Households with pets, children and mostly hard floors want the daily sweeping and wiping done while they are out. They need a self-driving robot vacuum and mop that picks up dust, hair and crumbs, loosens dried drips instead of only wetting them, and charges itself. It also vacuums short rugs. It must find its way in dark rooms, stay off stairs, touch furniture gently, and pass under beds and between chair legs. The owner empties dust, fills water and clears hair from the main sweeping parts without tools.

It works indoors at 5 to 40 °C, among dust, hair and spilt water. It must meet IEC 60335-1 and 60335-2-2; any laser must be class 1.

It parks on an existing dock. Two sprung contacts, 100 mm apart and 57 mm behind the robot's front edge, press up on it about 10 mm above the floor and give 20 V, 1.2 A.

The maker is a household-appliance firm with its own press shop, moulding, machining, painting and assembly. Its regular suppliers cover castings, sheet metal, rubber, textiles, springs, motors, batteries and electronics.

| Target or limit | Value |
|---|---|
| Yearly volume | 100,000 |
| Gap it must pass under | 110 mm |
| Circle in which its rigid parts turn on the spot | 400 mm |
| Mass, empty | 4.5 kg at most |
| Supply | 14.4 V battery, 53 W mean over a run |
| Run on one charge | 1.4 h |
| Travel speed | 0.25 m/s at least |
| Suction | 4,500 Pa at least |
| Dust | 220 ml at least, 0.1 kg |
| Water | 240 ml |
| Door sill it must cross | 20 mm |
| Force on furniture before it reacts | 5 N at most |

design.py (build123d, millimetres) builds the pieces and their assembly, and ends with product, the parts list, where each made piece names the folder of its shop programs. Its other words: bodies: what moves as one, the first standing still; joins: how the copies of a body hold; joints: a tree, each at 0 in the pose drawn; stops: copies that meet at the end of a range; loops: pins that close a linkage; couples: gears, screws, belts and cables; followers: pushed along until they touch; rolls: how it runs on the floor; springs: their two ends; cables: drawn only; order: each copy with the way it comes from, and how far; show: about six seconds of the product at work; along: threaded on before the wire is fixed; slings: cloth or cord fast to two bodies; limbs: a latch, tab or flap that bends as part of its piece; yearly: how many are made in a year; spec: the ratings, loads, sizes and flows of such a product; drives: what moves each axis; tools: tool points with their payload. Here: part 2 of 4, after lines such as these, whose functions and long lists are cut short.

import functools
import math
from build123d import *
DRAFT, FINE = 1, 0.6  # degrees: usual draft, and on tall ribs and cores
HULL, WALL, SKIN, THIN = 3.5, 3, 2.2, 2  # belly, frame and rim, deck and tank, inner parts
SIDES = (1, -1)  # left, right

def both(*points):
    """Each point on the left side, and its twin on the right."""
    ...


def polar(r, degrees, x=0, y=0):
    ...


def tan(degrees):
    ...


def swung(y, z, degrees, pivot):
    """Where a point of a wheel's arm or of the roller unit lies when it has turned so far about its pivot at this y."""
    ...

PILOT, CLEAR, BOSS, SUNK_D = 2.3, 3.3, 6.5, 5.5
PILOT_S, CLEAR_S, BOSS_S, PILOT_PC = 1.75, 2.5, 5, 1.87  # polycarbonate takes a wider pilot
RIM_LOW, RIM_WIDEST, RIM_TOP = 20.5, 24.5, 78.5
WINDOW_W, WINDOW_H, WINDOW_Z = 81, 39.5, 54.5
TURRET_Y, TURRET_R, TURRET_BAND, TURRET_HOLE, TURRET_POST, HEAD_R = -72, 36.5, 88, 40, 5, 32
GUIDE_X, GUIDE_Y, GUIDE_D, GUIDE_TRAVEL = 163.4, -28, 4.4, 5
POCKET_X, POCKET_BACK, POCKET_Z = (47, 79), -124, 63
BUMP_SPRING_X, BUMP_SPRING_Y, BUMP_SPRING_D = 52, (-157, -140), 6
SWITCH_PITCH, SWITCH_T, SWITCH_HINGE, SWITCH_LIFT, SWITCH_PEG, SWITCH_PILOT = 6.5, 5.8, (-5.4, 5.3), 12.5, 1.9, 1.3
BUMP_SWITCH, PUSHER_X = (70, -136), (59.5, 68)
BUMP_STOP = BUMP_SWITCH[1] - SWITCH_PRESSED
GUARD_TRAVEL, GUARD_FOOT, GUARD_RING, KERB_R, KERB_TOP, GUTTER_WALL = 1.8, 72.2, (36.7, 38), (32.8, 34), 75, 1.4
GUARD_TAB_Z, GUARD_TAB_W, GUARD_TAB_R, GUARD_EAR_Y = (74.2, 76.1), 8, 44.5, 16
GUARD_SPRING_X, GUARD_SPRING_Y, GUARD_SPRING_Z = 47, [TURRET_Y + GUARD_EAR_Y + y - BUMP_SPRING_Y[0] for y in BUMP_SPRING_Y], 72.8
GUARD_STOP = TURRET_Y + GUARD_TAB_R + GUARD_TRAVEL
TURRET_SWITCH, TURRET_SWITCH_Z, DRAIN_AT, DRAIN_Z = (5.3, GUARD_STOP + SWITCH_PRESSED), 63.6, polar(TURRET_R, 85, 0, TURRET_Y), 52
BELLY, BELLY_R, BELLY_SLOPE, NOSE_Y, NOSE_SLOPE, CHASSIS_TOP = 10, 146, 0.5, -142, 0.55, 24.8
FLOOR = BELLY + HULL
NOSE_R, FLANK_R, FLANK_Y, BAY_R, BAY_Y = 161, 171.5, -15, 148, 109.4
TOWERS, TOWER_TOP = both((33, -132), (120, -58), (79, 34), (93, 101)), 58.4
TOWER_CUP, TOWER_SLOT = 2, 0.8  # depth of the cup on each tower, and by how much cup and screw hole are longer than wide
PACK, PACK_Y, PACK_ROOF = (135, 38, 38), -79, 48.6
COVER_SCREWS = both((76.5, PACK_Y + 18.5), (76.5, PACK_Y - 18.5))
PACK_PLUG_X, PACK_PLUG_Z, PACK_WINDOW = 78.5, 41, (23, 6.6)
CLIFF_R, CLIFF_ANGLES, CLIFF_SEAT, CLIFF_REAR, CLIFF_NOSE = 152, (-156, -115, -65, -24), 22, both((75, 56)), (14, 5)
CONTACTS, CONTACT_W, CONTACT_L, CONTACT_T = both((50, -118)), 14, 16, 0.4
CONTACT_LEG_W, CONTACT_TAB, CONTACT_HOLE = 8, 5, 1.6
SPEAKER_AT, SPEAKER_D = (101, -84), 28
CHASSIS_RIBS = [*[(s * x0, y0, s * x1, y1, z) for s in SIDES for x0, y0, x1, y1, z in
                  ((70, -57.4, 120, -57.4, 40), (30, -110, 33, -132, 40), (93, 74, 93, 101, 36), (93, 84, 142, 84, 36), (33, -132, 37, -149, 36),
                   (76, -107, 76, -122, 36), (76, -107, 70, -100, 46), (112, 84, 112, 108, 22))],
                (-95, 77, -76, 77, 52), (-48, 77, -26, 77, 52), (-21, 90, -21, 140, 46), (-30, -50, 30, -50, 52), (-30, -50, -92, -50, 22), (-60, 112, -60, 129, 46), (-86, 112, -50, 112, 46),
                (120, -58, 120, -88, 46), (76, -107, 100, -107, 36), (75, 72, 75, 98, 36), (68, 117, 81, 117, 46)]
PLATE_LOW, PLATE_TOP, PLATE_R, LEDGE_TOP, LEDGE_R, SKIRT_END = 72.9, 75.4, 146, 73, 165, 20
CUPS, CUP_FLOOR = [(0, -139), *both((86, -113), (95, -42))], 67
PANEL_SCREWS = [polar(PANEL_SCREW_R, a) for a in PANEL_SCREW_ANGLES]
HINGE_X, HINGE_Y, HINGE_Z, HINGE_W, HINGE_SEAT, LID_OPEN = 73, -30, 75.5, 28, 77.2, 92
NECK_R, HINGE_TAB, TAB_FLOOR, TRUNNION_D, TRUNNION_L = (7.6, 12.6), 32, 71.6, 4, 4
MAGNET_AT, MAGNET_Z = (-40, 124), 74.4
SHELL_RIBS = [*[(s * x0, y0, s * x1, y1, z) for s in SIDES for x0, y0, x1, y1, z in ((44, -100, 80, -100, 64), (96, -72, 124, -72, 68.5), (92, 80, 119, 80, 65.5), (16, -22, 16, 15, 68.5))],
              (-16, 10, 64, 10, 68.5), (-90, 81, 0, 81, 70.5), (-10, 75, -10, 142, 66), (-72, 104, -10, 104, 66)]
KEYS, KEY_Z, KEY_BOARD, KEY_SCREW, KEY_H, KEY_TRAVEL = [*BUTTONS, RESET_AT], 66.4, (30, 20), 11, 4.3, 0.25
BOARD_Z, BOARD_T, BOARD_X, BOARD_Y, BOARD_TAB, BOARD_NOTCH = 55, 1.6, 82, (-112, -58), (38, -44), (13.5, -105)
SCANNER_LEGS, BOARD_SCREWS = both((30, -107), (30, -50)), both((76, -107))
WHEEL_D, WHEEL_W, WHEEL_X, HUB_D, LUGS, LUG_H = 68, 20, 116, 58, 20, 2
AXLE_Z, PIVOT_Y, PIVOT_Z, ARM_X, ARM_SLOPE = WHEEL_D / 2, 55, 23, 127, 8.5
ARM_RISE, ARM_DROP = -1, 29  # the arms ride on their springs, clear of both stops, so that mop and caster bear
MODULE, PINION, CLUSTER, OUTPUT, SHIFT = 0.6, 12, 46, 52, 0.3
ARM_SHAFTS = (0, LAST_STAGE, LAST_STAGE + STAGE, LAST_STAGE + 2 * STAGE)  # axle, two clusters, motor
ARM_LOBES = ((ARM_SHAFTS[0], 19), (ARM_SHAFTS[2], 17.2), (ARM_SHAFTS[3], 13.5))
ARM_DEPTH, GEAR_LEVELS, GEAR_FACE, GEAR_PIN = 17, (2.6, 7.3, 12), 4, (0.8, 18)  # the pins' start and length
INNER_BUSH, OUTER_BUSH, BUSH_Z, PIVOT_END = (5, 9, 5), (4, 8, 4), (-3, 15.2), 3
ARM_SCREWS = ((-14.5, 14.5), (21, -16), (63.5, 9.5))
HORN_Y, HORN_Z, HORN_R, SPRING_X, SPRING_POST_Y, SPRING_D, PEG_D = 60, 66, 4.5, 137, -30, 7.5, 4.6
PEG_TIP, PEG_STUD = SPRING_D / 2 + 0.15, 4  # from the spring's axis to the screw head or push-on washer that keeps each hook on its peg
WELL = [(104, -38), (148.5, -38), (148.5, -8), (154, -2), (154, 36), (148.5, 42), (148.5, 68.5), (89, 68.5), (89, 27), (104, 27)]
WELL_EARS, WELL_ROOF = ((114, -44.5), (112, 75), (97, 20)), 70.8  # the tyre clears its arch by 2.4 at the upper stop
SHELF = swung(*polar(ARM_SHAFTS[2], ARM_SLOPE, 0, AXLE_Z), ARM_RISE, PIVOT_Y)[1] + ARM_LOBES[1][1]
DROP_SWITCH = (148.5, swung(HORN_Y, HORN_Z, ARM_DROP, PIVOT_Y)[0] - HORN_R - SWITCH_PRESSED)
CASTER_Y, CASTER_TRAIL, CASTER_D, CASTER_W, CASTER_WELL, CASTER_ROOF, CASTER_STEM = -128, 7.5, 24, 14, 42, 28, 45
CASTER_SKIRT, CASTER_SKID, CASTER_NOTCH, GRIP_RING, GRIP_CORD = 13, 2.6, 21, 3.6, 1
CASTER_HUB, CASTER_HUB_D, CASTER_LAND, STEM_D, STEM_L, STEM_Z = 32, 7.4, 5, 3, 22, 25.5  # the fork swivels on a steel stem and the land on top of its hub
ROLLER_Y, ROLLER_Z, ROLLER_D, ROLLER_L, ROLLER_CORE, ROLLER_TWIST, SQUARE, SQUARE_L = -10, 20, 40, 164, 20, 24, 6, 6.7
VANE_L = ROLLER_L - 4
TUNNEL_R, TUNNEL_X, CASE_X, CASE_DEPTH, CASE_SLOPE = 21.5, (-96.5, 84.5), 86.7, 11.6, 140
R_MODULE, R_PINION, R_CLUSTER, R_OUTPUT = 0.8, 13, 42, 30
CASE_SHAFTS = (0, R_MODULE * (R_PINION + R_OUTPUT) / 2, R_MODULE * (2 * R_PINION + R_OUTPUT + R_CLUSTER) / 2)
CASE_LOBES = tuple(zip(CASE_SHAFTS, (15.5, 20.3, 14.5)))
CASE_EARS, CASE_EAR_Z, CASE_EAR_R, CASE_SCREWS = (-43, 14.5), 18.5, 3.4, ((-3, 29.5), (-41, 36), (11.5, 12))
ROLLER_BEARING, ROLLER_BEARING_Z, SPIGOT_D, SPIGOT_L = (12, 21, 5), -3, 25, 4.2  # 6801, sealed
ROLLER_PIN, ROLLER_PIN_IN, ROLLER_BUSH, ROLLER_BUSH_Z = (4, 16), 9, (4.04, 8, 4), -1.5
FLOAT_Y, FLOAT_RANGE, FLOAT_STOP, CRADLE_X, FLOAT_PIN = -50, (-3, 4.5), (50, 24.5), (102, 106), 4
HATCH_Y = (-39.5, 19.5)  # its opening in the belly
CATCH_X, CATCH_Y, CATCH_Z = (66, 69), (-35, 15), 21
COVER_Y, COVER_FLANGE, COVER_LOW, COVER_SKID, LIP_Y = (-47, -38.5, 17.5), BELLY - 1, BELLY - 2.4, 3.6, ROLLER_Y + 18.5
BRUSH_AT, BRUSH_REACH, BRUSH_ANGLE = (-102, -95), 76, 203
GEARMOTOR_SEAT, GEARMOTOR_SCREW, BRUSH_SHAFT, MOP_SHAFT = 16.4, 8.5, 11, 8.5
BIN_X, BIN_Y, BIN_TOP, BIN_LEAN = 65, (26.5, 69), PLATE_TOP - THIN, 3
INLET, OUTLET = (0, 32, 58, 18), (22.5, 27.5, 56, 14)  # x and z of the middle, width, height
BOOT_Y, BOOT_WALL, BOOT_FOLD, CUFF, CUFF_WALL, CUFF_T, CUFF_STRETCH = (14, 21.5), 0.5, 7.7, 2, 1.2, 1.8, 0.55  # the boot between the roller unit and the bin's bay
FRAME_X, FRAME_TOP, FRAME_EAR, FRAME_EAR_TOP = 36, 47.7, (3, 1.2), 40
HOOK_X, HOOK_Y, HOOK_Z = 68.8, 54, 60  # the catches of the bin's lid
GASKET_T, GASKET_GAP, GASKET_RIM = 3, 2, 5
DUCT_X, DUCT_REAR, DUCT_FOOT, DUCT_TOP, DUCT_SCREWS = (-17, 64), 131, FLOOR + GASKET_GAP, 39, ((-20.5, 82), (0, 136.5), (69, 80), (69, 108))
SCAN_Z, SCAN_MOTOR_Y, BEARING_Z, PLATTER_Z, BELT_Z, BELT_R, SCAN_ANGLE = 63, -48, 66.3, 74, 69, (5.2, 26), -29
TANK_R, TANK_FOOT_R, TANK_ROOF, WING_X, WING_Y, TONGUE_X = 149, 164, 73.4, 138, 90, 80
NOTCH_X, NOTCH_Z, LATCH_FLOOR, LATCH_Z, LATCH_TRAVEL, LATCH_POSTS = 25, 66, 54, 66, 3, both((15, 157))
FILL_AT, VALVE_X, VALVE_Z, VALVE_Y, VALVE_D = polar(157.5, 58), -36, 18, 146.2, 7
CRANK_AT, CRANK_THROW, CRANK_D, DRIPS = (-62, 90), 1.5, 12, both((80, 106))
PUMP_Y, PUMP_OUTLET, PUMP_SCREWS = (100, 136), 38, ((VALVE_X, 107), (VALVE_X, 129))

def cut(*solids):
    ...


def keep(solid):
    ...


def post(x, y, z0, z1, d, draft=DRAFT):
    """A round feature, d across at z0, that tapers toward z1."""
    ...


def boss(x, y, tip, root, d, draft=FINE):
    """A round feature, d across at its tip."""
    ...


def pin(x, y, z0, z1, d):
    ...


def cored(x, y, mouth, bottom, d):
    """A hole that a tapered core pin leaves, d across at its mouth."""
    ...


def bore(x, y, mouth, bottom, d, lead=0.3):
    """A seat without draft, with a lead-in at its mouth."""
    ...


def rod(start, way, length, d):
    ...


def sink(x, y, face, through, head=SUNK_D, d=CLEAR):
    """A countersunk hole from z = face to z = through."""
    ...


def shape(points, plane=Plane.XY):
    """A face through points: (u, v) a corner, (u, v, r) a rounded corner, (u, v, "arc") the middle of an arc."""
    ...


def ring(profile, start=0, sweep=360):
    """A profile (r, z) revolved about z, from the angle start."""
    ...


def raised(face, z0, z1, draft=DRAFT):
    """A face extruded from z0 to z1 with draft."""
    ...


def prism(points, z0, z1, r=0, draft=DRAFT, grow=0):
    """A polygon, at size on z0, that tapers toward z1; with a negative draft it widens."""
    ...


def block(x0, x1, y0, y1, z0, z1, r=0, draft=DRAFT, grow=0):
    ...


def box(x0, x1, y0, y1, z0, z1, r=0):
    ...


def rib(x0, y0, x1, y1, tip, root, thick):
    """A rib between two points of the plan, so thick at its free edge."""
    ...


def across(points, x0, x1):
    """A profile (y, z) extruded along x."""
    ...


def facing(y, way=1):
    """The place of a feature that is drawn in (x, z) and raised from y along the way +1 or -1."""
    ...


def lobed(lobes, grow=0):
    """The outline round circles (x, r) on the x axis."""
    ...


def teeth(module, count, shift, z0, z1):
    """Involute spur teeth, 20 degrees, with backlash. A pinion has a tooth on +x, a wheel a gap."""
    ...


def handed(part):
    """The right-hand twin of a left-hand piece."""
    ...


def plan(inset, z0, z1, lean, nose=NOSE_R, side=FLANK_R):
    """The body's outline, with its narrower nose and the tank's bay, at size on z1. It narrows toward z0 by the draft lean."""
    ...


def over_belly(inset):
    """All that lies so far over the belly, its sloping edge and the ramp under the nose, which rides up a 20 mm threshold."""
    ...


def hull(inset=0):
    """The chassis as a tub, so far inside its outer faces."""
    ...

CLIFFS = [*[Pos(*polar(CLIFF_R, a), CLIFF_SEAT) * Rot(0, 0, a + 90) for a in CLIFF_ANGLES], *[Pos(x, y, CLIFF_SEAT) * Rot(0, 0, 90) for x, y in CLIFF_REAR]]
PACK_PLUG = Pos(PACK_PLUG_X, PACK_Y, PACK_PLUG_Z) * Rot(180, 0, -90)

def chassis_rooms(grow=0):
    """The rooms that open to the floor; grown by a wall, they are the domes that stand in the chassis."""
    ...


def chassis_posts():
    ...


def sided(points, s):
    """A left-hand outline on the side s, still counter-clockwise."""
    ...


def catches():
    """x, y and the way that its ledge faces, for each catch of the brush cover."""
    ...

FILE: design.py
def rim_notches(grow=0):
    """For the tank's tongues and the pump's spigot."""
    return [*[block(x - 7.3, x + 7.3, 113, 131, RIM_WIDEST - SKIN - 0.2 - grow, 30, 0, -DRAFT, grow) for x, in both((TONGUE_X,))],
            block(VALVE_X - 3, VALVE_X + 3, 138, 150, VALVE_Z - 3 - grow, 30, 0, -DRAFT, grow)]


def pump_curb(grow=0):
    """The pump's foot; grown by a wall, the curb round its front and sides."""
    return block(VALVE_X - 10.15 - grow, VALVE_X + 10.15 + grow, PUMP_Y[0] - 0.15 - grow, PUMP_Y[1] - 8 - grow, FLOOR - 1, FLOOR + THIN, 0, 8 if grow else -8)


def frame_slot(s, grow=0):
    """An ear of the inlet frame drops into this slot; grown by a wall, it is the post round it."""
    x0, x1, y0, y1 = s * (FRAME_X + 0.2), s * (FRAME_X + FRAME_EAR[0] + 0.1 + grow), BOOT_Y[1] - 0.05 - grow, BOOT_Y[1] + FRAME_EAR[1] + 0.05 + grow
    return block(x0, x1, y0, y1, FLOOR - 0.5, FRAME_EAR_TOP, 0, FINE) if grow else block(x0 - s, x1, y0, y1, FLOOR, FRAME_EAR_TOP + 1, 0, -FINE)


def tower_slot(x, y):
    """A tower's cup and screw hole, slotted toward the body's axis: the top shell stays centred, however it and the chassis shrink."""
    half, cup, rim, seat = TOWER_SLOT / 2, BOSS / 2 + 0.15, TOWER_TOP + TOWER_CUP, TOWER_TOP - WALL
    side = [(CLEAR / 2, seat), (CLEAR / 2, TOWER_TOP), (cup, TOWER_TOP), (cup + 0.05, rim - 0.8), (cup + 0.7, rim)]
    ends = [ring([(0, seat), *side, (0, rim)], -90 * s, 180).moved(Pos(s * half, 0)) for s in SIDES]
    return across(side + sided(side, -1), -half, half).fuse(*ends).clean().moved(Pos(x, y) * Rot(0, 0, math.degrees(math.atan2(y, x))))


def make_chassis():
    low = BELLY + 1
    with BuildPart() as chassis:
        add(hull())
        cut(hull(HULL))
        with BuildPart(mode=Mode.PRIVATE) as inside:
            add(chassis_rooms(WALL))
            add([boss(x, y, top, top - 11, 6.6) for x, y, top in chassis_posts()])
            add([rib(*r, low, THIN) for r in CHASSIS_RIBS])
            add(boss(0, CASTER_Y, CASTER_STEM, CASTER_HUB + 1, CASTER_HUB_D))
            for s in SIDES:  # curbs of the wheel wells, with stops for the pivot pins
                add(prism(sided(WELL, s), PIVOT_Z, low, 2, -DRAFT, THIN) - prism(sided(WELL, s), PIVOT_Z, low, 2))
                add([boss(s * x, y, PIVOT_Z, low, BOSS) for x, y in WELL_EARS])
                add([block(s * x, s * (x + way * (PIVOT_END + 0.8)), PIVOT_Y - 3.5, PIVOT_Y + 3.5, PIVOT_Z, low, 0, -DRAFT) for x, way in ((WELL[7][0] - 1, -1), (WELL[6][0] + 1, 1))])
                add([box(s * x, s * (x + way * 1.8), PIVOT_Y - 3, PIVOT_Y + 3, PIVOT_Z, PIVOT_Z + 2) for x, way in ((WELL[7][0] - PIVOT_END, -1), (WELL[6][0] + PIVOT_END, 1))])
            add([boss(x, y, FLOOR + 7, low, BOSS) for x, y in COVER_SCREWS])
            add([block(s * (CRADLE_X[0] + 0.15), s * (CRADLE_X[1] - 0.6), FLOAT_Y - 7, WELL[0][1] - 1, PIVOT_Z, low, 0, -FINE) for s in SIDES])  # cradles of the roller unit's trunnions
            add([frame_slot(s, 1.85) for s in SIDES])
            add([post(x, y, TOWER_TOP, TOWER_TOP + TOWER_CUP, 11, 2) for x, y in TOWERS])  # cups that find the top shell's bosses
            add(pump_curb(THIN) - pump_curb())
            add([ring([(0, low), (2.3, low), (2.25, FLOOR + 2), (1.45, FLOOR + 2), (1.35, FLOOR + 7), (0, FLOOR + 7)]).moved(Pos(x, y)) for x, y in DRIPS])
            add(pin(*SPEAKER_AT, low, FLOOR + 3, SPEAKER_D + 3.6))
            add([block(x - 1, x + 1, BOARD_Y[1] - 8, BOARD_Y[1] - 2, PACK_ROOF + 1, BOARD_Z) for x, in both((66.5,))])  # under the board's rear corners
            keep(plan(1, 0, 70, 0) & over_belly(1))
        add(inside.part.solids())
        add([box(s * (NOSE_R - 4.8), s * (GUIDE_X + 4.6), GUIDE_Y - 4.5, FLANK_Y + 1, CHASSIS_TOP - 1.9, CHASSIS_TOP, 1) - pin(0, 0, 0, 30, 2 * NOSE_R - 2) for s in SIDES])
        cut(*chassis_rooms())
        cut(panel_window(PACK_WINDOW).moved(PACK_PLUG), *[panel_window(CLIFF_NOSE).moved(place) for place in CLIFFS],
            block(-10, 10, COVER_Y[0] - 6, COVER_Y[0] + 6, BELLY, BELLY + THIN, 3),  # a finger gets behind the brush cover here
            bore(0, CASTER_Y, CASTER_HUB, CASTER_STEM, STEM_D + 0.2), pin(*SPEAKER_AT, FLOOR, FLOOR + 3, SPEAKER_D + 0.2), pin(*BRUSH_AT, GEARMOTOR_SEAT, 20, 25.6),
            *[prism(sided(WELL, s), PIVOT_Z, CHASSIS_TOP, 2, 0, THIN + 0.3) for s in SIDES],
            box(TUNNEL_X[0] - THIN - 0.8, CASE_X + 5.1, *HATCH_Y, 0, FLOOR, 1) - pin(-WELL_EARS[2][0], WELL_EARS[2][1], 0, FLOOR, BOSS + 0.5),
            box(CASE_X, CASE_X + CASE_DEPTH + 3, ROLLER_Y - 26, ROLLER_Y + 17, 0, FLOOR, 1),
            *[rod((s * (CRADLE_X[0] - 1), FLOAT_Y, PIVOT_Z), (s, 0, 0), 6, FLOAT_PIN + 0.2) for s in SIDES], *[frame_slot(s) for s in SIDES],
            *[box(s * (WELL[0][0] + 0.8), s * (WELL[1][0] - 0.5), WELL[0][1] + 0.8, PIVOT_Y + 6.5, 0, PIVOT_Z, 1.5) for s in SIDES],
            *[rod((s * (WELL[7][0] - PIVOT_END), PIVOT_Y, PIVOT_Z), (s, 0, 0), WELL[6][0] - WELL[7][0] + 2 * PIVOT_END, 4.15) for s in SIDES],
            *[box(s * (GUIDE_X - GUIDE_D / 2 - 0.2), s * (GUIDE_X + GUIDE_D / 2 + 0.2), GUIDE_Y - GUIDE_D / 2 - 0.04, GUIDE_Y + GUIDE_TRAVEL + GUIDE_D / 2, PIVOT_Z - 1, 30, 2) for s in SIDES],
            *rim_notches())
        cut(*[tower_slot(x, y) for x, y in TOWERS],
            *[cored(x, y, top, top - 12, PILOT) for x, y, top in chassis_posts()],
            *[pin(x, y, PIVOT_Z - 9, PIVOT_Z, PILOT) for x, y in both(*WELL_EARS)],
            *[pin(x, y, BELLY, FLOOR + 7, PILOT) for x, y in COVER_SCREWS],
            *[sink(x, y, BELLY, FLOOR) for x, y in DUCT_SCREWS], *[bore(x, y, FLOOR, FLOOR - 1, BOSS + 0.4, 0.4) for x, y in DUCT_SCREWS],
            *[sink(x, y, BELLY, FLOOR, 6.8, 3.4) for x, y in PUMP_SCREWS],
            *[pin(x, y, BELLY, z, d) for x, y in DRIPS for z, d in ((FLOOR + 1, 2), (FLOOR + 7, 1.2))],
            *[pin(x + dx, y, GEARMOTOR_SEAT - WALL, GEARMOTOR_SEAT, d) for x, y in (BRUSH_AT, CRANK_AT) for dx, d in ((0, 7.2), (GEARMOTOR_SCREW, CLEAR), (-GEARMOTOR_SCREW, CLEAR))],
            *[pin(*polar(r, a, *SPEAKER_AT), BELLY, FLOOR, 3) for r, count in ((0, 1), (7, 6)) for a in range(0, 360, 360 // count)],
            *[box(x - CONTACT_LEG_W / 2 - 0.1, x + CONTACT_LEG_W / 2 + 0.1, y + s * (CONTACT_L / 2 - 0.55), y + s * (CONTACT_L / 2 + 0.45), BELLY, FLOOR) for x, y in CONTACTS for s in SIDES])
    return chassis.part


def panel_window(size, grow=0):
    """The hole for a unit that snaps into a wall under z = 0."""
    long, wide = (side / 2 + grow for side in size)
    return box(-long, long, -wide, wide, -WALL, 0, 0.6)


def make_bottom_cover():
    with BuildPart() as cover:
        add(block(-86.5, 86.5, PACK_Y - 24.5, PACK_Y + 24.5, BELLY, BELLY - THIN, 6, 30))
        add([box(-PACK[0] / 2 + 6, PACK[0] / 2 - 6, PACK_Y + y - 0.6, PACK_Y + y + 0.6, BELLY, PACK_ROOF - PACK[2]) for y in (-9.5, 9.5)])  # the pack lies on these ribs
        cut(*[sink(x, y, BELLY - THIN, BELLY) for x, y in COVER_SCREWS])
    return cover.part


CONTACT_LEG_H = HULL + CONTACT_TAB + (0.75 * math.pi - 2) * CONTACT_T  # before it is bent over


def make_charging_contact(fitted=True):
    """A pad under the belly with two legs that go up through it and are then bent over."""
    t, out, top = CONTACT_T, CONTACT_L / 2 + 0.3, HULL + 2 * CONTACT_T
    tip = [(out, top, 2 * t), (out - CONTACT_TAB, top), (out - CONTACT_TAB, top - t), (out - t, top - t, t)] if fitted else [(out, CONTACT_LEG_H), (out - t, CONTACT_LEG_H)]
    leg = [(out, 0, 2 * t), *tip, (out - t, t, t)]
    with BuildPart() as contact:
        add(across(leg + [(-u, *rest) for u, *rest in leg[::-1]], -CONTACT_LEG_W / 2, CONTACT_LEG_W / 2))
        add(box(-CONTACT_W / 2, CONTACT_W / 2, 2 - CONTACT_L / 2, CONTACT_L / 2 - 2, 0, t))
        cut(*[pin(0, s * (out - CONTACT_TAB + 2), 2, top, CONTACT_HOLE) if fitted else rod((0, 0, CONTACT_LEG_H - 2), (0, s, 0), out, CONTACT_HOLE) for s in SIDES])
    return contact.part


def bin_room(grow, z0, z1):
    """The bin's outside, grown: it leans out toward the top."""
    return block(-BIN_X, BIN_X, *BIN_Y, z0, z1, 5, -BIN_LEAN, grow + (z0 - FLOOR) * tan(BIN_LEAN))


def shell_wells(grow=0):
    """The pockets that open to the top; grown by a wall, they hang under the top shell."""
    top, track, tab, spring, ear = PLATE_TOP + (0 if grow else 1), GUARD_TAB_Z[0] - 0.2, GUARD_TAB_W / 2 + 0.2, BUMP_SPRING_D / 2 + 0.2, GUARD_SPRING_Y[0]
    return [*[boss(x, y, CUP_FLOOR - grow, top, 7 + 2 * grow, DRAFT) for x, y in CUPS],
            boss(*MAGNET_AT, MAGNET_Z - 0.2 - grow, top, 9.4 + 2 * grow, DRAFT),
            *[block(s * POCKET_X[0], s * POCKET_X[1], -175, POCKET_BACK, POCKET_Z - grow, top, 1.5, -DRAFT, grow) for s in SIDES],
            *[block(x - HINGE_W / 2 - 0.3, x + HINGE_W / 2 + 0.3, HINGE_Y + NECK_R[0], HINGE_Y + HINGE_TAB + 1, TAB_FLOOR - grow, top, 1, -DRAFT, grow) for x, in both((HINGE_X,))],
            *[block(s * (BIN_X + 1), s * (HOOK_X + 2), HOOK_Y - 6.5, HOOK_Y + 6.5, HOOK_Z - 5 - grow, top, 1, -DRAFT, grow) for s in SIDES],
            *[block(-tab, tab, y0, y1, track - grow, top, 0, -DRAFT, grow) for y0, y1 in ((TURRET_Y - GUARD_TAB_R, TURRET_Y - TURRET_R), (TURRET_Y + TURRET_R, GUARD_STOP))],  # the guard's tracks
            *[block(s * 35, s * (GUARD_SPRING_X + spring), ear - GUARD_TAB_W - 0.2, ear + GUARD_TRAVEL + 0.2, track - grow, top, 0, -DRAFT, grow) for s in SIDES],
            *[block(x - spring, x + spring, ear - THIN - 0.2, GUARD_SPRING_Y[1] - 0.04, GUARD_SPRING_Z - spring - grow, top, 0, -FINE, grow) for x, in both((GUARD_SPRING_X,))]]


def gutter(grow=0):
    """Round the turret: what is spilt into the gap runs to the drain, and falls through the belly behind the board."""
    return ring([(KERB_R[1] - grow, GUARD_FOOT - grow), (TURRET_HOLE + grow, GUARD_FOOT - grow), (TURRET_HOLE + 0.1 + grow, 80), (0, 80), (0, KERB_TOP - grow), (KERB_R[1] - 0.05 - grow, KERB_TOP - grow)]).moved(Pos(0, TURRET_Y))


def port_notches(grow=0):
    """Where tunnel and duct reach into the bin's bay."""
    return [block(x - w / 2 - 14.5, min(x + w / 2 + 14.5, BIN_X - 2), y - 8, y + 8, 0, z + h / 2 + 7 + grow, 0, DRAFT, grow) for (x, z, w, h), y in zip((INLET, OUTLET), BIN_Y)]


def switch_slots(grow=0):
    """For the leads of the bumper's switches."""
    return [block(s * 63, s * 72, POCKET_BACK - 6, POCKET_BACK + 6, POCKET_Z - 3, 80, 1, -DRAFT, grow) for s in SIDES]


def trunnion_grooves(grow=0):
    r, half = TRUNNION_D / 2 + 0.1 + grow, HINGE_W / 2 + TRUNNION_L + 0.3 + grow
    groove = [(HINGE_Y - r, 80), (HINGE_Y - r, HINGE_Z), (HINGE_Y, HINGE_Z - r, "arc"), (HINGE_Y + r, HINGE_Z), (HINGE_Y + r, 80)]
    return [across(groove, x - half, x + half) for x, in both((HINGE_X,))]


def shell_top():
    """Plate, step and ledge."""
    return ring([(0, PLATE_LOW), (PLATE_R - THIN - 1, PLATE_LOW), (PLATE_R - THIN, LEDGE_TOP - THIN), (180, LEDGE_TOP - THIN), (180, LEDGE_TOP),
                 (PLATE_R + 1, LEDGE_TOP), (PLATE_R - 1, PLATE_TOP), (0, PLATE_TOP)], 90)


def skirt(inset, lean):
    return plan(inset, CHASSIS_TOP, LEDGE_TOP - THIN, lean, NOSE_R + 0.3, 168.4)

def make_top_shell():
    under = LEDGE_TOP - THIN
    with BuildPart() as shell:
        add(shell_top())
        keep((pin(0, 0, 60, 80, 2 * LEDGE_R) & box(-190, 190, -190, BAY_Y, 60, 80)).fuse(plan(0, 60, 80, 0, NOSE_R, 168.4)))
        add((skirt(0, 0.5) - skirt(HULL, -0.5)).cut(*[across([(SKIRT_END, under), (SKIRT_END - 0.8, 0), (BAY_Y - 4.2, 0), (BAY_Y - 5, under)], s * 120, s * 190) - pin(0, 0, 0, 80, 2 * BAY_R + 2) for s in SIDES]).solids())
        add([w & post(0, 0, 0, 90, 2 * NOSE_R - 1, 0) & ring([(0, 0), (180, 0), (180, under + 1), (PLATE_R - 1, under + 1), (PLATE_R - 3, PLATE_LOW + 1), (0, PLATE_LOW + 1)], 90) for w in shell_wells(THIN)])
        add([bin_room(0.6 + WALL, CHASSIS_TOP + 1, PLATE_LOW + 1), *[rib(*r, PLATE_LOW + 1, 1.8) for r in SHELL_RIBS],
             *[boss(x, y, TOWER_TOP, PLATE_LOW + 0.5, BOSS) for x, y in TOWERS],
             *[boss(x, y, under - 6, under + 1, BOSS) for x, y in both(*PANEL_SCREWS)],
             *[boss(x + s * KEY_SCREW, y, KEY_Z + BOARD_T, PLATE_LOW + 1, BOSS_S) for x, y in KEYS for s in SIDES],
             *[box(x - HINGE_W / 2 - 6.5, x + HINGE_W / 2 + 6.5, HINGE_Y - 4, HINGE_Y + 4, TAB_FLOOR, PLATE_LOW + 1, 1) for x, in both((HINGE_X,))],  # cradles of the trunnions
             *[rib(x, HINGE_Y - 10, x, HINGE_Y + HINGE_TAB, 66, PLATE_LOW + 1, 2.2) for x, in both(*[(HINGE_X + s * (HINGE_W / 2 + 2),) for s in SIDES])],
             *[boss(x, y, POCKET_Z - 5.5, POCKET_Z - 1, 4) for x, y in both((BUMP_SWITCH[0] + SWITCH_PITCH / 2, BUMP_SWITCH[1]))],
             pin(*MAGNET_AT, MAGNET_Z - 3.6, MAGNET_Z - 1, 9), pin(0, TURRET_Y, GUARD_FOOT - GUTTER_WALL, PLATE_LOW + 1, 2 * (TURRET_HOLE + GUTTER_WALL)), boss(*DRAIN_AT, DRAIN_Z, GUARD_FOOT - 1, 5.6),
             *[boss(x, y, SCAN_Z + THIN + 2.6, PLATE_LOW + 0.5, 3) for x, y in SCANNER_LEGS],  # a foot on the turret stands on the scanner's screws, and so on the chassis
             *[boss(TURRET_SWITCH[0] + s * SWITCH_PITCH / 2, TURRET_SWITCH[1], TURRET_SWITCH_Z + SWITCH_T, PLATE_LOW + 1, d) for s, d in zip(SIDES, (4, 3))],
             pin(TURRET_SWITCH[0] - SWITCH_PITCH / 2, TURRET_SWITCH[1], TURRET_SWITCH_Z + SWITCH_T - 3, TURRET_SWITCH_Z + SWITCH_T, SWITCH_PEG),
             box(-12, 12, PLATE_R - 2, 155.6, PLATE_LOW, PLATE_TOP), box(-12, 12, PLATE_R - 1.5, BAY_R - 0.3, under + 1, PLATE_LOW),
             across([(153.8, PLATE_LOW), (153.8, PLATE_LOW - 2), (154.4, PLATE_LOW - 2), (155.6, PLATE_LOW - 0.6), (155.6, PLATE_LOW)], -12, 12)])  # the tank's catch
        cut(*shell_wells(), bin_room(0.6, CHASSIS_TOP, 80), gutter(), post(0, TURRET_Y, GUARD_FOOT - GUTTER_WALL, 80, 2 * KERB_R[0] + 0.1, FINE),
            cored(*DRAIN_AT, DRAIN_Z, GUARD_FOOT, 3.2), box(-GUARD_TAB_W / 2 - 0.2, GUARD_TAB_W / 2 + 0.2, GUARD_STOP - GUARD_TRAVEL - THIN - 0.2, GUARD_STOP, 70, GUARD_TAB_Z[0] - 0.2),
            pin(TURRET_SWITCH[0] + SWITCH_PITCH / 2, TURRET_SWITCH[1], TURRET_SWITCH_Z, PLATE_LOW + 1.4, SWITCH_PILOT),
            block(-WINDOW_W / 2 - 3, WINDOW_W / 2 + 3, -190, -148, 0, under, 0, FINE), box(-WINDOW_W / 2 - 2, WINDOW_W / 2 + 2, -190, -158, under, 80),
            *port_notches(), *switch_slots(),
            *[box(x - HINGE_W / 2 - 0.6, x + HINGE_W / 2 + 0.6, HINGE_Y - NECK_R[1], HINGE_Y + NECK_R[1] + 0.5, 60, 80) for x, in both((HINGE_X,))], *trunnion_grooves())
        for s in SIDES:  # seat of the bumper's spring, its stop, and peg and pilot for its switch
            seat, x = BUMP_SPRING_Y[1], BUMP_SPRING_X + BUMP_SPRING_D / 2 + 0.4
            add([block(s * (POCKET_X[0] - 1), s * (x + 1), seat - 0.04, seat + 1.8, POCKET_Z - 0.5, under, 0, FINE), block(s * x, s * (x + 1.8), seat - 8, seat + 2.2, POCKET_Z - 0.5, under - 0.5, 0, FINE),
                 block(s * (x + 0.5), s * (BUMP_SWITCH[0] - 6.8), BUMP_STOP - 0.02, BUMP_STOP + 2.2, POCKET_Z - 0.5, POCKET_Z + 5, 0, FINE),
                 pin(s * (BUMP_SWITCH[0] - SWITCH_PITCH / 2), BUMP_SWITCH[1], POCKET_Z - 0.5, POCKET_Z + 3, SWITCH_PEG)])
            cut(pin(s * (BUMP_SWITCH[0] + SWITCH_PITCH / 2), BUMP_SWITCH[1], POCKET_Z - 5.5, POCKET_Z, SWITCH_PILOT))
        cut(*[cored(x, y, TOWER_TOP, PLATE_LOW - 2, PILOT) for x, y in TOWERS], *[pin(x, y, under - 6, LEDGE_TOP, PILOT) for x, y in both(*PANEL_SCREWS)],
            *[pin(x + s * KEY_SCREW, y, KEY_Z, PLATE_LOW + 0.6, PILOT_S) for x, y in KEYS for s in SIDES], *[pin(x, y, PLATE_LOW, PLATE_TOP, 3.3) for x, y in KEYS],
            *[pin(x, y, CUP_FLOOR - THIN, CUP_FLOOR, CLEAR) for x, y in CUPS], pin(*MAGNET_AT, MAGNET_Z - 2.2, MAGNET_Z, 6.05))
    return shell.part


# ---------------------------------------------------------------- wheel modules
# Arm pieces: z is the axle and points outboard, x runs to the tail, y up.

ARM_TURN = Rot(0, 0, ARM_SLOPE)
ARM_PIVOT, ARM_PEG = (PIVOT_Y, PIVOT_Z - AXLE_Z), (HORN_Y, HORN_Z - AXLE_Z)
ARM_AXES = [polar(x, ARM_SLOPE) for x in ARM_SHAFTS]
MOTOR_SCREW, ROLLER_SCREW, WHEEL_SHAFT, ROLLER_SHAFT, SCANNER_SHAFT = 8.5, 8, 8, 10.4, 7.2


@functools.cache
def make_left_arm():
    (px, py), (mx, my) = ARM_PIVOT, ARM_AXES[3]
    with BuildPart() as arm:
        add(raised(lobed(ARM_LOBES), 0, ARM_DEPTH, FINE).moved(ARM_TURN))
        cut(raised(lobed(ARM_LOBES, -THIN), ARM_DEPTH, THIN, FINE).moved(ARM_TURN))
        add([post(x, y, 0, ARM_DEPTH, BOSS_S + 0.2, FINE) for x, y in ARM_SCREWS])
        add([post(px, py, 0, ARM_DEPTH, 8.4, FINE), post(px, py, 0, -8, 8.4, FINE), block(px - 1.2, px + 1.2, py + 2, my - 12.4, 0, ARM_DEPTH, 0, FINE),
             post(0, 0, THIN, BUSH_Z[0] - 0.8, 13.2, FINE), post(*ARM_AXES[1], 1, GEAR_LEVELS[1] - 0.2, 5.2), pin(*ARM_AXES[2], 1, GEAR_LEVELS[0] - 0.2, 5.2)])
        cut(bore(0, 0, THIN, BUSH_Z[0], INNER_BUSH[1] - 0.08, 0.4), pin(0, 0, -5, 0, 5.8), pin(px, py, -8, ARM_DEPTH, 3.97), cored(px, py, -8, -2.5, 4.4), cored(px, py, ARM_DEPTH, 11.5, 4.4),
            bore(px, py, 11.5, 8, 3.97, 0.15), pin(mx, my, 0, THIN, 6.6), *[bore(x, y, z - 0.2, GEAR_PIN[0], 1.98) for (x, y), z in zip(ARM_AXES[2:0:-1], GEAR_LEVELS)],
            *[pin(*polar(s * MOTOR_SCREW, ARM_SLOPE + 90, mx, my), 0, THIN, 2.8) for s in SIDES], *[cored(x, y, ARM_DEPTH, ARM_DEPTH - 8, PILOT_S) for x, y in ARM_SCREWS])
    return arm.part


def make_right_arm():
    return handed(make_left_arm())


@functools.cache
def make_left_arm_cover():
    top, (hx, hy), tip = ARM_DEPTH + THIN, ARM_PEG, SPRING_X - ARM_X - PEG_TIP
    with BuildPart() as cover:
        add(raised(lobed(ARM_LOBES, -0.2), ARM_DEPTH, top, 2).moved(ARM_TURN))
        add([pin(x, y, ARM_DEPTH, top, BOSS_S + 1.6) for x, y in ARM_SCREWS])
        add(raised(shape([(hx - HORN_R, 12), (hx + HORN_R, 12), (hx + HORN_R, hy), (hx, hy + HORN_R, "arc"), (hx - HORN_R, hy)]), ARM_DEPTH, top + 1, 0))  # the spring's horn
        add([boss(hx, hy, tip, ARM_DEPTH + 1, PEG_D), dowel(PEG_STUD, 4).moved(Pos(hx, hy, tip - 2)), pin(0, 0, BUSH_Z[1], top + 1, 12), *[pin(x, y, top - 1, top + 1, 5.2) for x, y in ARM_AXES[1:3]],
             *[post(x, y, ARM_DEPTH + 1, z + 9.15, 5.2) for (x, y), z in zip(ARM_AXES[2:0:-1], GEAR_LEVELS)]])
        cut(bore(0, 0, BUSH_Z[1], BUSH_Z[1] + OUTER_BUSH[2], OUTER_BUSH[1] - 0.08, 0.4), *[bore(x, y, z + 9.15, sum(GEAR_PIN) + 0.2, 2.05) for (x, y), z in zip(ARM_AXES[2:0:-1], GEAR_LEVELS)],
            *[sink(x, y, top, ARM_DEPTH, 4.3, CLEAR_S) for x, y in ARM_SCREWS])
    return cover.part


def make_right_arm_cover():
    return handed(make_left_arm_cover())


def make_wheel_pinion():
    """It goes on until the motor's shaft meets the floor of its bore."""
    floor = WHEEL_SHAFT - GEAR_LEVELS[0] + 0.2
    with BuildPart() as pinion:
        add([teeth(MODULE, PINION, SHIFT, 0, GEAR_FACE + 0.6), post(0, 0, GEAR_FACE, floor + 1, 5)])
        cut(bore(0, 0, 0, floor, 1.96))
    return pinion.part


def make_cluster_gear():
    with BuildPart() as gear:
        add([teeth(MODULE, CLUSTER, -SHIFT, 0, GEAR_FACE), teeth(MODULE, PINION, SHIFT, GEAR_FACE, 9)])
        cut(pin(0, 0, 0, 9, 2.1), ring([(4.8, 1.8), (11, 1.8), (11, GEAR_FACE), (4.8, GEAR_FACE)]))
    return gear.part


def make_output_gear():
    face, thrust, hub = (z - GEAR_LEVELS[2] for z in (ARM_DEPTH - 0.3, BUSH_Z[1] - 0.2, THIN + 0.2))
    with BuildPart() as gear:
        add([teeth(MODULE, OUTPUT, -SHIFT, 0, face), post(0, 0, 0, hub, 8.4, FINE)])
        cut(pin(0, 0, hub, hub + 1.5, 5.2), bore(0, 0, hub + 1.5, face, 3.94), ring([(4.8, 2), (12.6, 2), (12.6, face), (0, face), (0, thrust), (4.8, thrust)]))
    return gear.part


AXLE_HEAD, AXLE_HEX, AXLE_STEP, AXLE_END = -13, -7, 3, BUSH_Z[1] + OUTER_BUSH[2] - 0.4
AXLE_D = (9, 6, 4.96, 3.96)  # head, hexagon, inner journal, outer journal


def make_axle():
    head, flats, shank, journal = (d / 2 for d in AXLE_D)
    with BuildPart() as axle:
        add(ring([(0, AXLE_HEAD - 2), (head, AXLE_HEAD - 2, 0.4), (head, AXLE_HEAD), (shank, AXLE_HEAD), (shank, AXLE_STEP - 0.8), (journal, AXLE_STEP),
                  (journal, AXLE_END - 0.4), (journal - 0.38, AXLE_END), (0, AXLE_END)]))
        with BuildSketch(Plane.XY.offset(AXLE_HEAD)):
            RegularPolygon(flats, 6, major_radius=False)
        extrude(amount=AXLE_HEX - AXLE_HEAD)
    return axle.part


WHEEL_MID = WHEEL_X - ARM_X


def make_wheel():
    half, r, thrust = WHEEL_W / 2, HUB_D / 2, BUSH_Z[0] - 1 - WHEEL_MID
    with BuildPart() as wheel:
        add(ring([(0, -2), (5.6, -2), (5.6, -1), (r - 2, -1), (r - 1.8, -half), (r - 0.15, -half), (r, 0), (r - 0.15, half), (r - 1.8, half), (r - 2, 1),
                  (5.6, 1), (5.5, 5.5), (4.6, thrust), (0, thrust)]))
        add([block(5, r - 1, -0.7, 0.7, 0.5, 6, 0, FINE).rotate(Axis.Z, a) for a in range(0, 360, 60)])
        add([box(r - 1, r + 1.2, -1, 1, -2.5, 2.5).rotate(Axis.Z, a) for a in range(0, 360, 36)])  # key the tyre
        with BuildSketch(Plane.XY.offset(AXLE_HEAD - WHEEL_MID)):
            RegularPolygon(3.03, 6, major_radius=False)
        extrude(amount=AXLE_HEX - AXLE_HEAD, taper=FINE, mode=Mode.SUBTRACT)
        cut(pin(0, 0, 0, half, 4.92))
    return wheel.part


def make_tyre():
    half, r, pitch = WHEEL_W / 2, WHEEL_D / 2, 360 / LUGS
    with BuildPart() as tyre:
        add(ring([(HUB_D / 2 - 0.15, -half), (r - 1, -half), (r - 0.1, -half + 1), (r, 0), (r - 0.1, half - 1), (r - 1, half), (HUB_D / 2 - 0.15, half), (HUB_D / 2, 0)], pitch / 4))
        cut(*[block(r - LUG_H, r + 2, -2, 2, 0, s * (half + 1), 0, -DRAFT).rotate(Axis.Z, pitch * (k + (s > 0) / 2)) for k in range(LUGS) for s in SIDES])
        cut(*[box(HUB_D / 2 - 1, HUB_D / 2 + 1.2, -1, 1, -2.5, 2.5).rotate(Axis.Z, a) for a in range(0, 360, 36)])
    return tyre.part


def well_room(grow=0):
    """The room in a wheel housing: the arm's under the shelf, and the wheel's arch."""
    r, x0, x1 = WELL_ROOF - AXLE_Z + grow, WELL[0][0] + 0.6 - grow, ARM_X + 0.2 + grow
    arch = Solid.make_cylinder(r, 40, Plane((x0 - 5, 0, AXLE_Z + 0.3 * (THIN - grow)), z_dir=(1, 0, 0))) & block(x0, x1, -50, 50, SHELF - 1, 80)
    return prism(WELL, PIVOT_Z, SHELF + grow, 2, FINE, grow) + arch


def lead_notch(grow=0):
    """The wheel motor's lead leaves the housing here."""
    return block(91, 97.5, 21, 33, 34 - grow, SHELF + 4, 0, -DRAFT, grow)


def trunnion_cap(grow=0):
    return rod((CRADLE_X[0] - 1, FLOAT_Y, PIVOT_Z), (1, 0, 0), CRADLE_X[1] - CRADLE_X[0] + 1.4 + grow, FLOAT_PIN + 0.2 + 2 * grow)


@functools.cache
def make_left_wheel_housing():
    top, (sx, sy) = SHELF + THIN, DROP_SWITCH
    (y0, z0), (y1, z1) = (swung(HORN_Y - HORN_R, z, ARM_DROP, PIVOT_Y) for z in (SHELF, HORN_Z))
    stop = y0 + (y1 - y0) * (top - z0) / (z1 - z0)  # the horn meets the slot's end here
    with BuildPart() as housing:
        add(well_room(THIN))
        add([pin(x, y, PIVOT_Z, PIVOT_Z + WALL, 8) for x, y in WELL_EARS])
        add([box(x - 3, x + 3, y, y - math.copysign(6, y - 22), PIVOT_Z, PIVOT_Z + WALL) for x, y in WELL_EARS])
        add([boss(SPRING_X, SPRING_POST_Y, HORN_Z + PEG_TIP, SHELF + 1, PEG_D), pin(sx - SWITCH_PITCH / 2, sy, SHELF + 1, top + 3, SWITCH_PEG)])
        add(block(CRADLE_X[0] + 0.15, WELL_EARS[0][0] - 2.9, FLOAT_Y - 4.5, WELL[0][1] + 1, PIVOT_Z, PIVOT_Z + 3.5))  # caps the roller unit's trunnion
        cut(trunnion_cap(), cored(SPRING_X, SPRING_POST_Y, HORN_Z + PEG_TIP, top, PILOT_S))
        cut(well_room(), box(SPRING_X - PEG_TIP - 2.4, ARM_X + ARM_DEPTH + 3.6, stop, HORN_Y + HORN_R + 1.4, SHELF - 1, top + 1), lead_notch(),
            rod((80, PIVOT_Y, PIVOT_Z), (1, 0, 0), 80, 4.15), *[pin(x, y, PIVOT_Z, PIVOT_Z + WALL, CLEAR) for x, y in WELL_EARS])
        add(pin(sx + SWITCH_PITCH / 2, sy, SHELF - 2.9, top, 4.4))
        cut(pin(sx + SWITCH_PITCH / 2, sy, SHELF - 3, top, SWITCH_PILOT))
    return housing.part


def make_right_wheel_housing():
    return handed(make_left_wheel_housing())


def coil(outer, wire, length):
    with BuildPart() as spring:
        add(pin(0, 0, 0, length, outer))
        cut(pin(0, 0, 0, length, outer - 2 * wire))
    return spring.part


# Outer diameter, wire and fitted length; the wheel spring's hooks bear on the far sides of their pegs
SPRING_Y = (SPRING_POST_Y - PEG_D / 2, HORN_Y + PEG_D / 2)
WHEEL_SPRING, BUMP_SPRING, LATCH_SPRING = (SPRING_D, 0.8, SPRING_Y[1] - SPRING_Y[0]), (BUMP_SPRING_D, 0.4, BUMP_SPRING_Y[1] - BUMP_SPRING_Y[0]), (9.4, 0.6, LATCH_Z - LATCH_FLOOR)


def make_wheel_spring():
    return coil(*WHEEL_SPRING)


def make_bumper_spring():
    return coil(*BUMP_SPRING)


def make_latch_spring():
    return coil(*LATCH_SPRING)


def caster_notch(grow=0):
    """The wheel trails through the fork's skirt here."""
    half = CASTER_W / 2 + 1.3
    return block(-half, half, CASTER_TRAIL, CASTER_WELL / 2, CASTER_SKIRT, CASTER_NOTCH + grow, 0, 3, grow)


def make_caster_fork():
    """Its cheeks are skids of 27 degrees that lift a sill to the wheel. A ring in the stem's neck clicks over the socket, so it pulls out by hand."""
    top, axle, cheek, r = CASTER_ROOF - 0.8, CASTER_D / 2, CASTER_W / 2 + 0.3, CASTER_WELL / 2 - 1.1
    hub, floor = CASTER_HUB_D / 2, STEM_Z - 1.5
    with BuildPart() as fork:
        add(ring([(0, floor), (hub - 1.2, floor), (hub, top - THIN), (r - 2.2, top - THIN), (r - 2, CASTER_SKIRT), (r, CASTER_SKIRT), (r - 0.2, top, 1),
                  (hub, top), (hub - 0.1, CASTER_HUB - 0.8), (CASTER_LAND / 2, CASTER_HUB), (0, CASTER_HUB)]))
        cut(caster_notch())
        for s in SIDES:
            add(across([(2.4 - r, top - 1), (2.6 - r, 11.3), (CASTER_TRAIL - 7.6, CASTER_SKID, 2), (CASTER_TRAIL + 6, CASTER_SKID, 3), (r - 2.6, 11.3), (r - 2.4, top - 1)], s * cheek, s * (cheek + 3))
                & block(s * cheek, s * (cheek + 2.4), -30, 30, top - 1, 0, 0, FINE) & post(0, 0, top, 0, 2 * r - 1.8))
        cut(rod((-12, CASTER_TRAIL, axle), (1, 0, 0), 24, 2.96), *[rod((s * 14, CASTER_TRAIL, axle), (s, 0, 0), 10, 5.6) for s in SIDES], bore(0, 0, CASTER_HUB, STEM_Z, STEM_D - 0.04))
    return fork.part


def make_caster_wheel():
    r, half = CASTER_D / 2, CASTER_W / 2
    with BuildPart() as wheel:
        add(ring([(1.58, -half), (3.4, -half), (3.5, -1), (r - 3.2, -1), (r - 3.05, -half), (r - 1.6, -half), (r, 0, "arc"), (r - 1.6, half), (r - 3.05, half), (r - 3.2, 1), (3.5, 1), (3.4, half), (1.58, half)]))
    return wheel.part


# ---------------------------------------------------------------- roller unit and side brush
# Gear case pieces: z is the roller's axis and points to the left side, x runs to the tail, y up.

CASE_TURN = Rot(0, 0, CASE_SLOPE)
CASE_AXES = [polar(x, CASE_SLOPE) for x in CASE_SHAFTS]
CASE_LEVELS, CASE_FACE = (2.3, 7.2), 4


def tunnel(grow, x0, x1):
    r, splay = TUNNEL_R + grow, (ROLLER_Z + 0.4 - BELLY) * tan(DRAFT)
    return across([(ROLLER_Y - r - splay, BELLY), (ROLLER_Y + r + splay, BELLY), polar(r, 1, ROLLER_Y, ROLLER_Z), (ROLLER_Y, ROLLER_Z + r, "arc"), polar(r, 179, ROLLER_Y, ROLLER_Z)], x0, x1)


def port(spec, y, way, y0=-3.5, y1=3.5):
    """An air window, along y, through a face that leans like the bin's front (way -1) or rear (+1) and meets the floor at y."""
    (x, y, z), (_, _, w, h) = port_place(spec, y, way).position, spec
    return box(-x - w / 2, -x + w / 2, z - h / 2, z + h / 2, y0, y1, 3).moved(facing(y))


def port_place(spec, y, way):
    x, z, *_ = spec
    return Plane((x, y + way * (z - FLOOR) * tan(BIN_LEAN), z), x_dir=(1, 0, 0), z_dir=(0, -way, tan(BIN_LEAN))).location


def inlet_way(y0, y1, grow=0):
    """The inlet's window, grown, from y0 to y1."""
    _, z, w, h = INLET
    return box(-w / 2 - grow, w / 2 + grow, z - h / 2 - grow, z + h / 2 + grow, y0, y1, 3 + grow).moved(facing(0))


def throat(grow=0):
    """The tunnel's way to the bin."""
    x, z, w, h = INLET
    return block(-w / 2 - 4.2, w / 2 + 4.2, ROLLER_Y, BOOT_Y[0] - THIN, BELLY, z + h / 2 + 2 + grow, 0, DRAFT, grow)


def tunnel_notch(grow=0):
    """The gear case's spigot lies in this notch of the end wall."""
    r = SPIGOT_D / 2 + 0.15 + grow
    return across([(ROLLER_Y - r - 0.2, BELLY), (ROLLER_Y + r + 0.2, BELLY), polar(r, 1, ROLLER_Y, ROLLER_Z), (ROLLER_Y, ROLLER_Z + r, "arc"), polar(r, 179, ROLLER_Y, ROLLER_Z)], TUNNEL_X[1] - 2, CASE_X + 1)


def float_stops():
    """Two tongues, which meet the chassis floor below and the wall of the bin's bay above."""
    (y0, low), (y1, top) = (swung(FLOAT_STOP[1], z, -angle, FLOAT_Y) for z, angle in zip((FLOOR, CHASSIS_TOP + 1), FLOAT_RANGE))
    return [across([(ROLLER_Y, low), (y0, low), (y1, top), (ROLLER_Y, top)], x - 4, x + 4) for x, in both((FLOAT_STOP[0],))]


def float_arm():
    """From the tunnel's right end forward to its trunnion."""
    x, r = TUNNEL_X[0] - THIN, FLOAT_PIN / 2 + 1
    arm = across([(ROLLER_Y, PIVOT_Z - r - 1), (ROLLER_Y, PIVOT_Z + r + 2), (FLOAT_Y, PIVOT_Z + r), (FLOAT_Y - r, PIVOT_Z, "arc"), (FLOAT_Y, PIVOT_Z - r)], x, x + WALL)
    return arm & block(x, x + WALL, -90, 90, BELLY, 40, 0, FINE)


def make_brush_housing():
    (x0, x1), top, r = TUNNEL_X, ROLLER_Z + TUNNEL_R + 5, CASE_EAR_R
    with BuildPart() as housing:
        add(tunnel(THIN, x0 - THIN, CASE_X) & block(x0 - THIN, 200, -90, 90, BELLY, top, 0, FINE))
        add([throat(THIN), inlet_way(BOOT_Y[0] - THIN, BOOT_Y[0] + CUFF, CUFF_WALL), *float_stops(), float_arm(),
             *[rod((x0 - 1, FLOAT_Y, PIVOT_Z), (-1, 0, 0), x + x0 - 1, d) for x, d in ((CRADLE_X[0] - 0.2, FLOAT_PIN + 1.9), (CRADLE_X[1], FLOAT_PIN))],
             block(CASE_X - 9, CASE_X + 1, CASE_EARS[0] - r, CASE_EARS[1] + r, CASE_EAR_Z - r, CASE_EAR_Z + r),
             *[block(x - 7, x + 7, y, ROLLER_Y, BELLY, CATCH_Z, 0, FINE) for x, y, _ in catches()]])  # ledges for the brush cover
        cut(tunnel(0, x0, x1) & block(x0, x1, -90, 90, BELLY, top, 0, FINE), throat(), box(CASE_X, 100, -90, 90, 0, top))
        cut(block(CASE_X - 10, CASE_X - 2.2, CASE_EARS[0] + r - 0.2, ROLLER_Y - TUNNEL_R - THIN - 0.2, CASE_EAR_Z + r, CASE_EAR_Z - r + 2.2))
        cut(inlet_way(BOOT_Y[0] - 4, BOOT_Y[1]), tunnel_notch(), *[rod((CASE_X, y, CASE_EAR_Z), (-1, 0, 0), 8, PILOT) for y in CASE_EARS])
    return housing.part


def boot_sleeve(grow, half, r=0):
    """The inlet's window, grown, from z = -half to half, its edges rounded."""
    _, _, w, h = INLET
    sleeve = box(-w / 2 - grow, w / 2 + grow, -h / 2 - grow, h / 2 + grow, -half, half, 3 + grow)
    return sleeve.fillet(r, sleeve.edges().filter_by(Axis.Z, reverse=True)) if r else sleeve


def make_inlet_boot():
    """Along z: two cuffs, drawn slack, which are stretched 2% over their spigots, and one fold that lets the roller unit rise and drop."""
    half, cuff = (BOOT_Y[1] - BOOT_Y[0]) / 2, CUFF_WALL - CUFF_STRETCH
    crest = half - CUFF - 0.25
    with BuildPart() as boot:
        add([boot_sleeve(cuff + CUFF_T, half), boot_sleeve(BOOT_FOLD, crest, crest - 0.1)])
        cut(boot_sleeve(cuff, half), boot_sleeve(BOOT_FOLD - BOOT_WALL, crest - BOOT_WALL, crest - BOOT_WALL - 0.1))
    return boot.part


def make_inlet_frame():
    """It stands in two slots of the chassis, with the boot on its front and the bin's gasket on its back."""
    front, (ear, thick) = BOOT_Y[1], FRAME_EAR
    back = lambda z: BIN_Y[0] - GASKET_GAP - (z - FLOOR) * tan(BIN_LEAN)
    with BuildPart() as frame:
        add(across([(front, FLOOR), (back(FLOOR), FLOOR), (back(FRAME_TOP), FRAME_TOP), (front, FRAME_TOP)], -FRAME_X, FRAME_X))
        add([box(-FRAME_X - ear, FRAME_X + ear, front, front + thick, FLOOR, FRAME_EAR_TOP), inlet_way(front - CUFF, front + 0.5, CUFF_WALL)])
        cut(inlet_way(*BOOT_Y), inlet_way(front, BIN_Y[0]))
    return frame.part


def make_gear_case():
    (mx, my), ear, r = CASE_AXES[2], CASE_EAR_Z - ROLLER_Z, CASE_EAR_R
    with BuildPart() as case:
        add(raised(lobed(CASE_LOBES), 0, CASE_DEPTH, FINE).moved(CASE_TURN))
        add(box(CASE_EARS[0] - ROLLER_Y - r, CASE_EARS[1] - ROLLER_Y + r, ear - r, ear + 5, 0, THIN, 3))
        add([post(x, y, 0, CASE_DEPTH, BOSS_S + 0.2, FINE) for x, y in CASE_SCREWS])
        cut(raised(lobed(CASE_LOBES, -THIN), CASE_DEPTH, THIN, FINE).moved(CASE_TURN))
        add([post(0, 0, 0, -SPIGOT_L, SPIGOT_D), pin(*CASE_AXES[1], 1, CASE_LEVELS[0] - 0.15, 6)])
        cut(bore(0, 0, THIN, ROLLER_BEARING_Z, ROLLER_BEARING[1] - 0.08, 0.4), pin(0, 0, -SPIGOT_L, 0, ROLLER_BEARING[1] - 2.4), bore(*CASE_AXES[1], CASE_LEVELS[0] - 0.15, 0, 2.97), pin(mx, my, 0, THIN, 10.1),
            *[pin(*polar(s * ROLLER_SCREW, CASE_SLOPE + 90, mx, my), 0, THIN, 2.8) for s in SIDES],
            *[pin(y - ROLLER_Y, ear, 0, THIN, CLEAR) for y in CASE_EARS], *[cored(x, y, CASE_DEPTH, CASE_DEPTH - 8, PILOT_S) for x, y in CASE_SCREWS])
    return case.part


def make_gear_case_cover():
    top, (px, py) = CASE_DEPTH + THIN, (FLOAT_Y - ROLLER_Y, PIVOT_Z - ROLLER_Z)
    with BuildPart() as cover:
        add(raised(lobed(CASE_LOBES, -0.15), CASE_DEPTH, top, 2).moved(CASE_TURN))
        add([pin(x, y, CASE_DEPTH, top, BOSS_S + 1.6) for x, y in CASE_SCREWS])
        add(pin(*CASE_AXES[1], top - 1, top + 1.3, 6.5))  # shuts the cluster's pin in
        add(raised(lobed(((0, 4), (16, 9))), CASE_DEPTH, top + 0.6, 2).moved(Pos(px, py) * Rot(0, 0, CASE_SLOPE - 90)))  # carries the left trunnion
        add([pin(px, py, top, x - CASE_X, d) for x, d in ((CRADLE_X[0] - 0.2, FLOAT_PIN + 1.9), (CRADLE_X[1], FLOAT_PIN))])
        cut(bore(*CASE_AXES[1], CASE_DEPTH, top + 0.5, 3.05), *[sink(x, y, top, CASE_DEPTH, 4.3, CLEAR_S) for x, y in CASE_SCREWS])
    return cover.part


def make_roller_pinion():
    """It goes on until the motor's shaft meets the floor of its bore."""
    with BuildPart() as pinion:
        add([teeth(R_MODULE, R_PINION, SHIFT, 0, CASE_FACE + 0.3), post(0, 0, 0, -CASE_FACE, 6)])
        cut(bore(0, 0, -CASE_FACE, ROLLER_SHAFT - CASE_LEVELS[1] + 0.1, 2.26))
    return pinion.part


def make_roller_cluster():
    step = CASE_LEVELS[1] - CASE_LEVELS[0]
    with BuildPart() as gear:
        add([teeth(R_MODULE, R_PINION, SHIFT, 0, step).rotate(Axis.Z, 180), teeth(R_MODULE, R_CLUSTER, -SHIFT, step, step + CASE_FACE + 0.2)])
        cut(pin(0, 0, 0, 10, 3.1), ring([(4, step + THIN), (13.4, step + THIN), (13.4, 10), (4, 10)]))
    return gear.part

def make_roller_gear():
    """Its hub is pressed into the ball bearing up to a shoulder, and takes the roller's square."""
    hub, shoulder, r, flat = 0.2 - SPIGOT_L - CASE_LEVELS[0], THIN - CASE_LEVELS[0], ROLLER_BEARING[0] / 2 + 0.04, SQUARE / 2
    with BuildPart() as gear:
        add([teeth(R_MODULE, R_OUTPUT, -SHIFT, 0, CASE_FACE + 0.6), ring([(0, hub), (r - 0.4, hub), (r, hub + 0.5), (r, shoulder), (r + 1.2, shoulder), (r + 1.2, 0), (0, 0)])])
        cut(block(-flat, flat, -flat, flat, hub, 0.5, 0, FINE, 0.12), block(-flat, flat, -flat, flat, hub, hub + 0.7, 0, 30, 0.45), ring([(0, 2.4), (8.6, 2.4), (8.6, 5), (0, 5)]))
    return gear.part


def make_roller_core():
    """Along x: discs on a cross of ribs, with the square drive and the seat of the steel journal."""
    half, r = ROLLER_L / 2, ROLLER_CORE / 2
    with BuildPart() as core:
        add(across([(-1, -r), (1, -r), (1.2, -1.2), (r, -1.2), (r, 1.2), (1.2, 1.2), (1, r), (-1, r), (-1.2, 1.2), (-r, 1.2), (-r, -1.2), (-1.2, -1.2)], -half + 1, half - 1) & rod((-half, 0, 0), (1, 0, 0), ROLLER_L, 2 * r - 0.1))
        for x in (k * (half - 1.2) / 3 for k in range(-3, 4)):
            add(ring([(0, -1.2), (r, -1), (r, 1), (0, 1.2)]).moved(Pos(x, 0, 0) * Rot(0, 90, 0)))
        add([box(-SQUARE / 2, SQUARE / 2, -SQUARE / 2, SQUARE / 2, half - 1, half + SQUARE_L, 0.5).moved(Rot(0, 90, 0) * Rot(0, 0, 45)), rod((-half + 1, 0, 0), (1, 0, 0), ROLLER_PIN_IN + 1, 8)])
        cut(rod((half, 0, 0), (1, 0, 0), SQUARE_L, 3), bore(0, 0, -half, ROLLER_PIN_IN - half, ROLLER_PIN[0] - 0.04).moved(Rot(0, 90, 0)))
    return core.part


def chevron(face):
    """A section swept along z in a V of two helices."""
    half = Solid.extrude_linear_with_rotation(face, (0, 0, 0), (0, 0, VANE_L / 2), ROLLER_TWIST)
    return half + half.mirror(Plane.XY)


def make_roller_sleeve():
    r, hub = ROLLER_D / 2, ROLLER_CORE / 2 + 2.2
    with BuildPart() as sleeve:
        add(pin(0, 0, -VANE_L / 2, VANE_L / 2, 2 * hub))
        vane = chevron(shape([(hub - 1, -1), polar(r, -1.5), polar(r, 1.5), (hub - 1, 1)]))
        add([vane.rotate(Axis.Z, a) for a in (60, 120, 240, 300)])
        cut(pin(0, 0, -VANE_L / 2, VANE_L / 2, ROLLER_CORE - 0.1))
    return sleeve.part


def make_bristle_strip():
    r, hub = ROLLER_D / 2, ROLLER_CORE / 2 + 2.2
    return chevron(shape([(hub + 0.01, -1), polar(r, -4), (r, 0, "arc"), polar(r, 4), (hub + 0.01, 1)]))


CAP_X = (-ROLLER_L / 2 - 7.5, -ROLLER_L / 2 - 0.5)
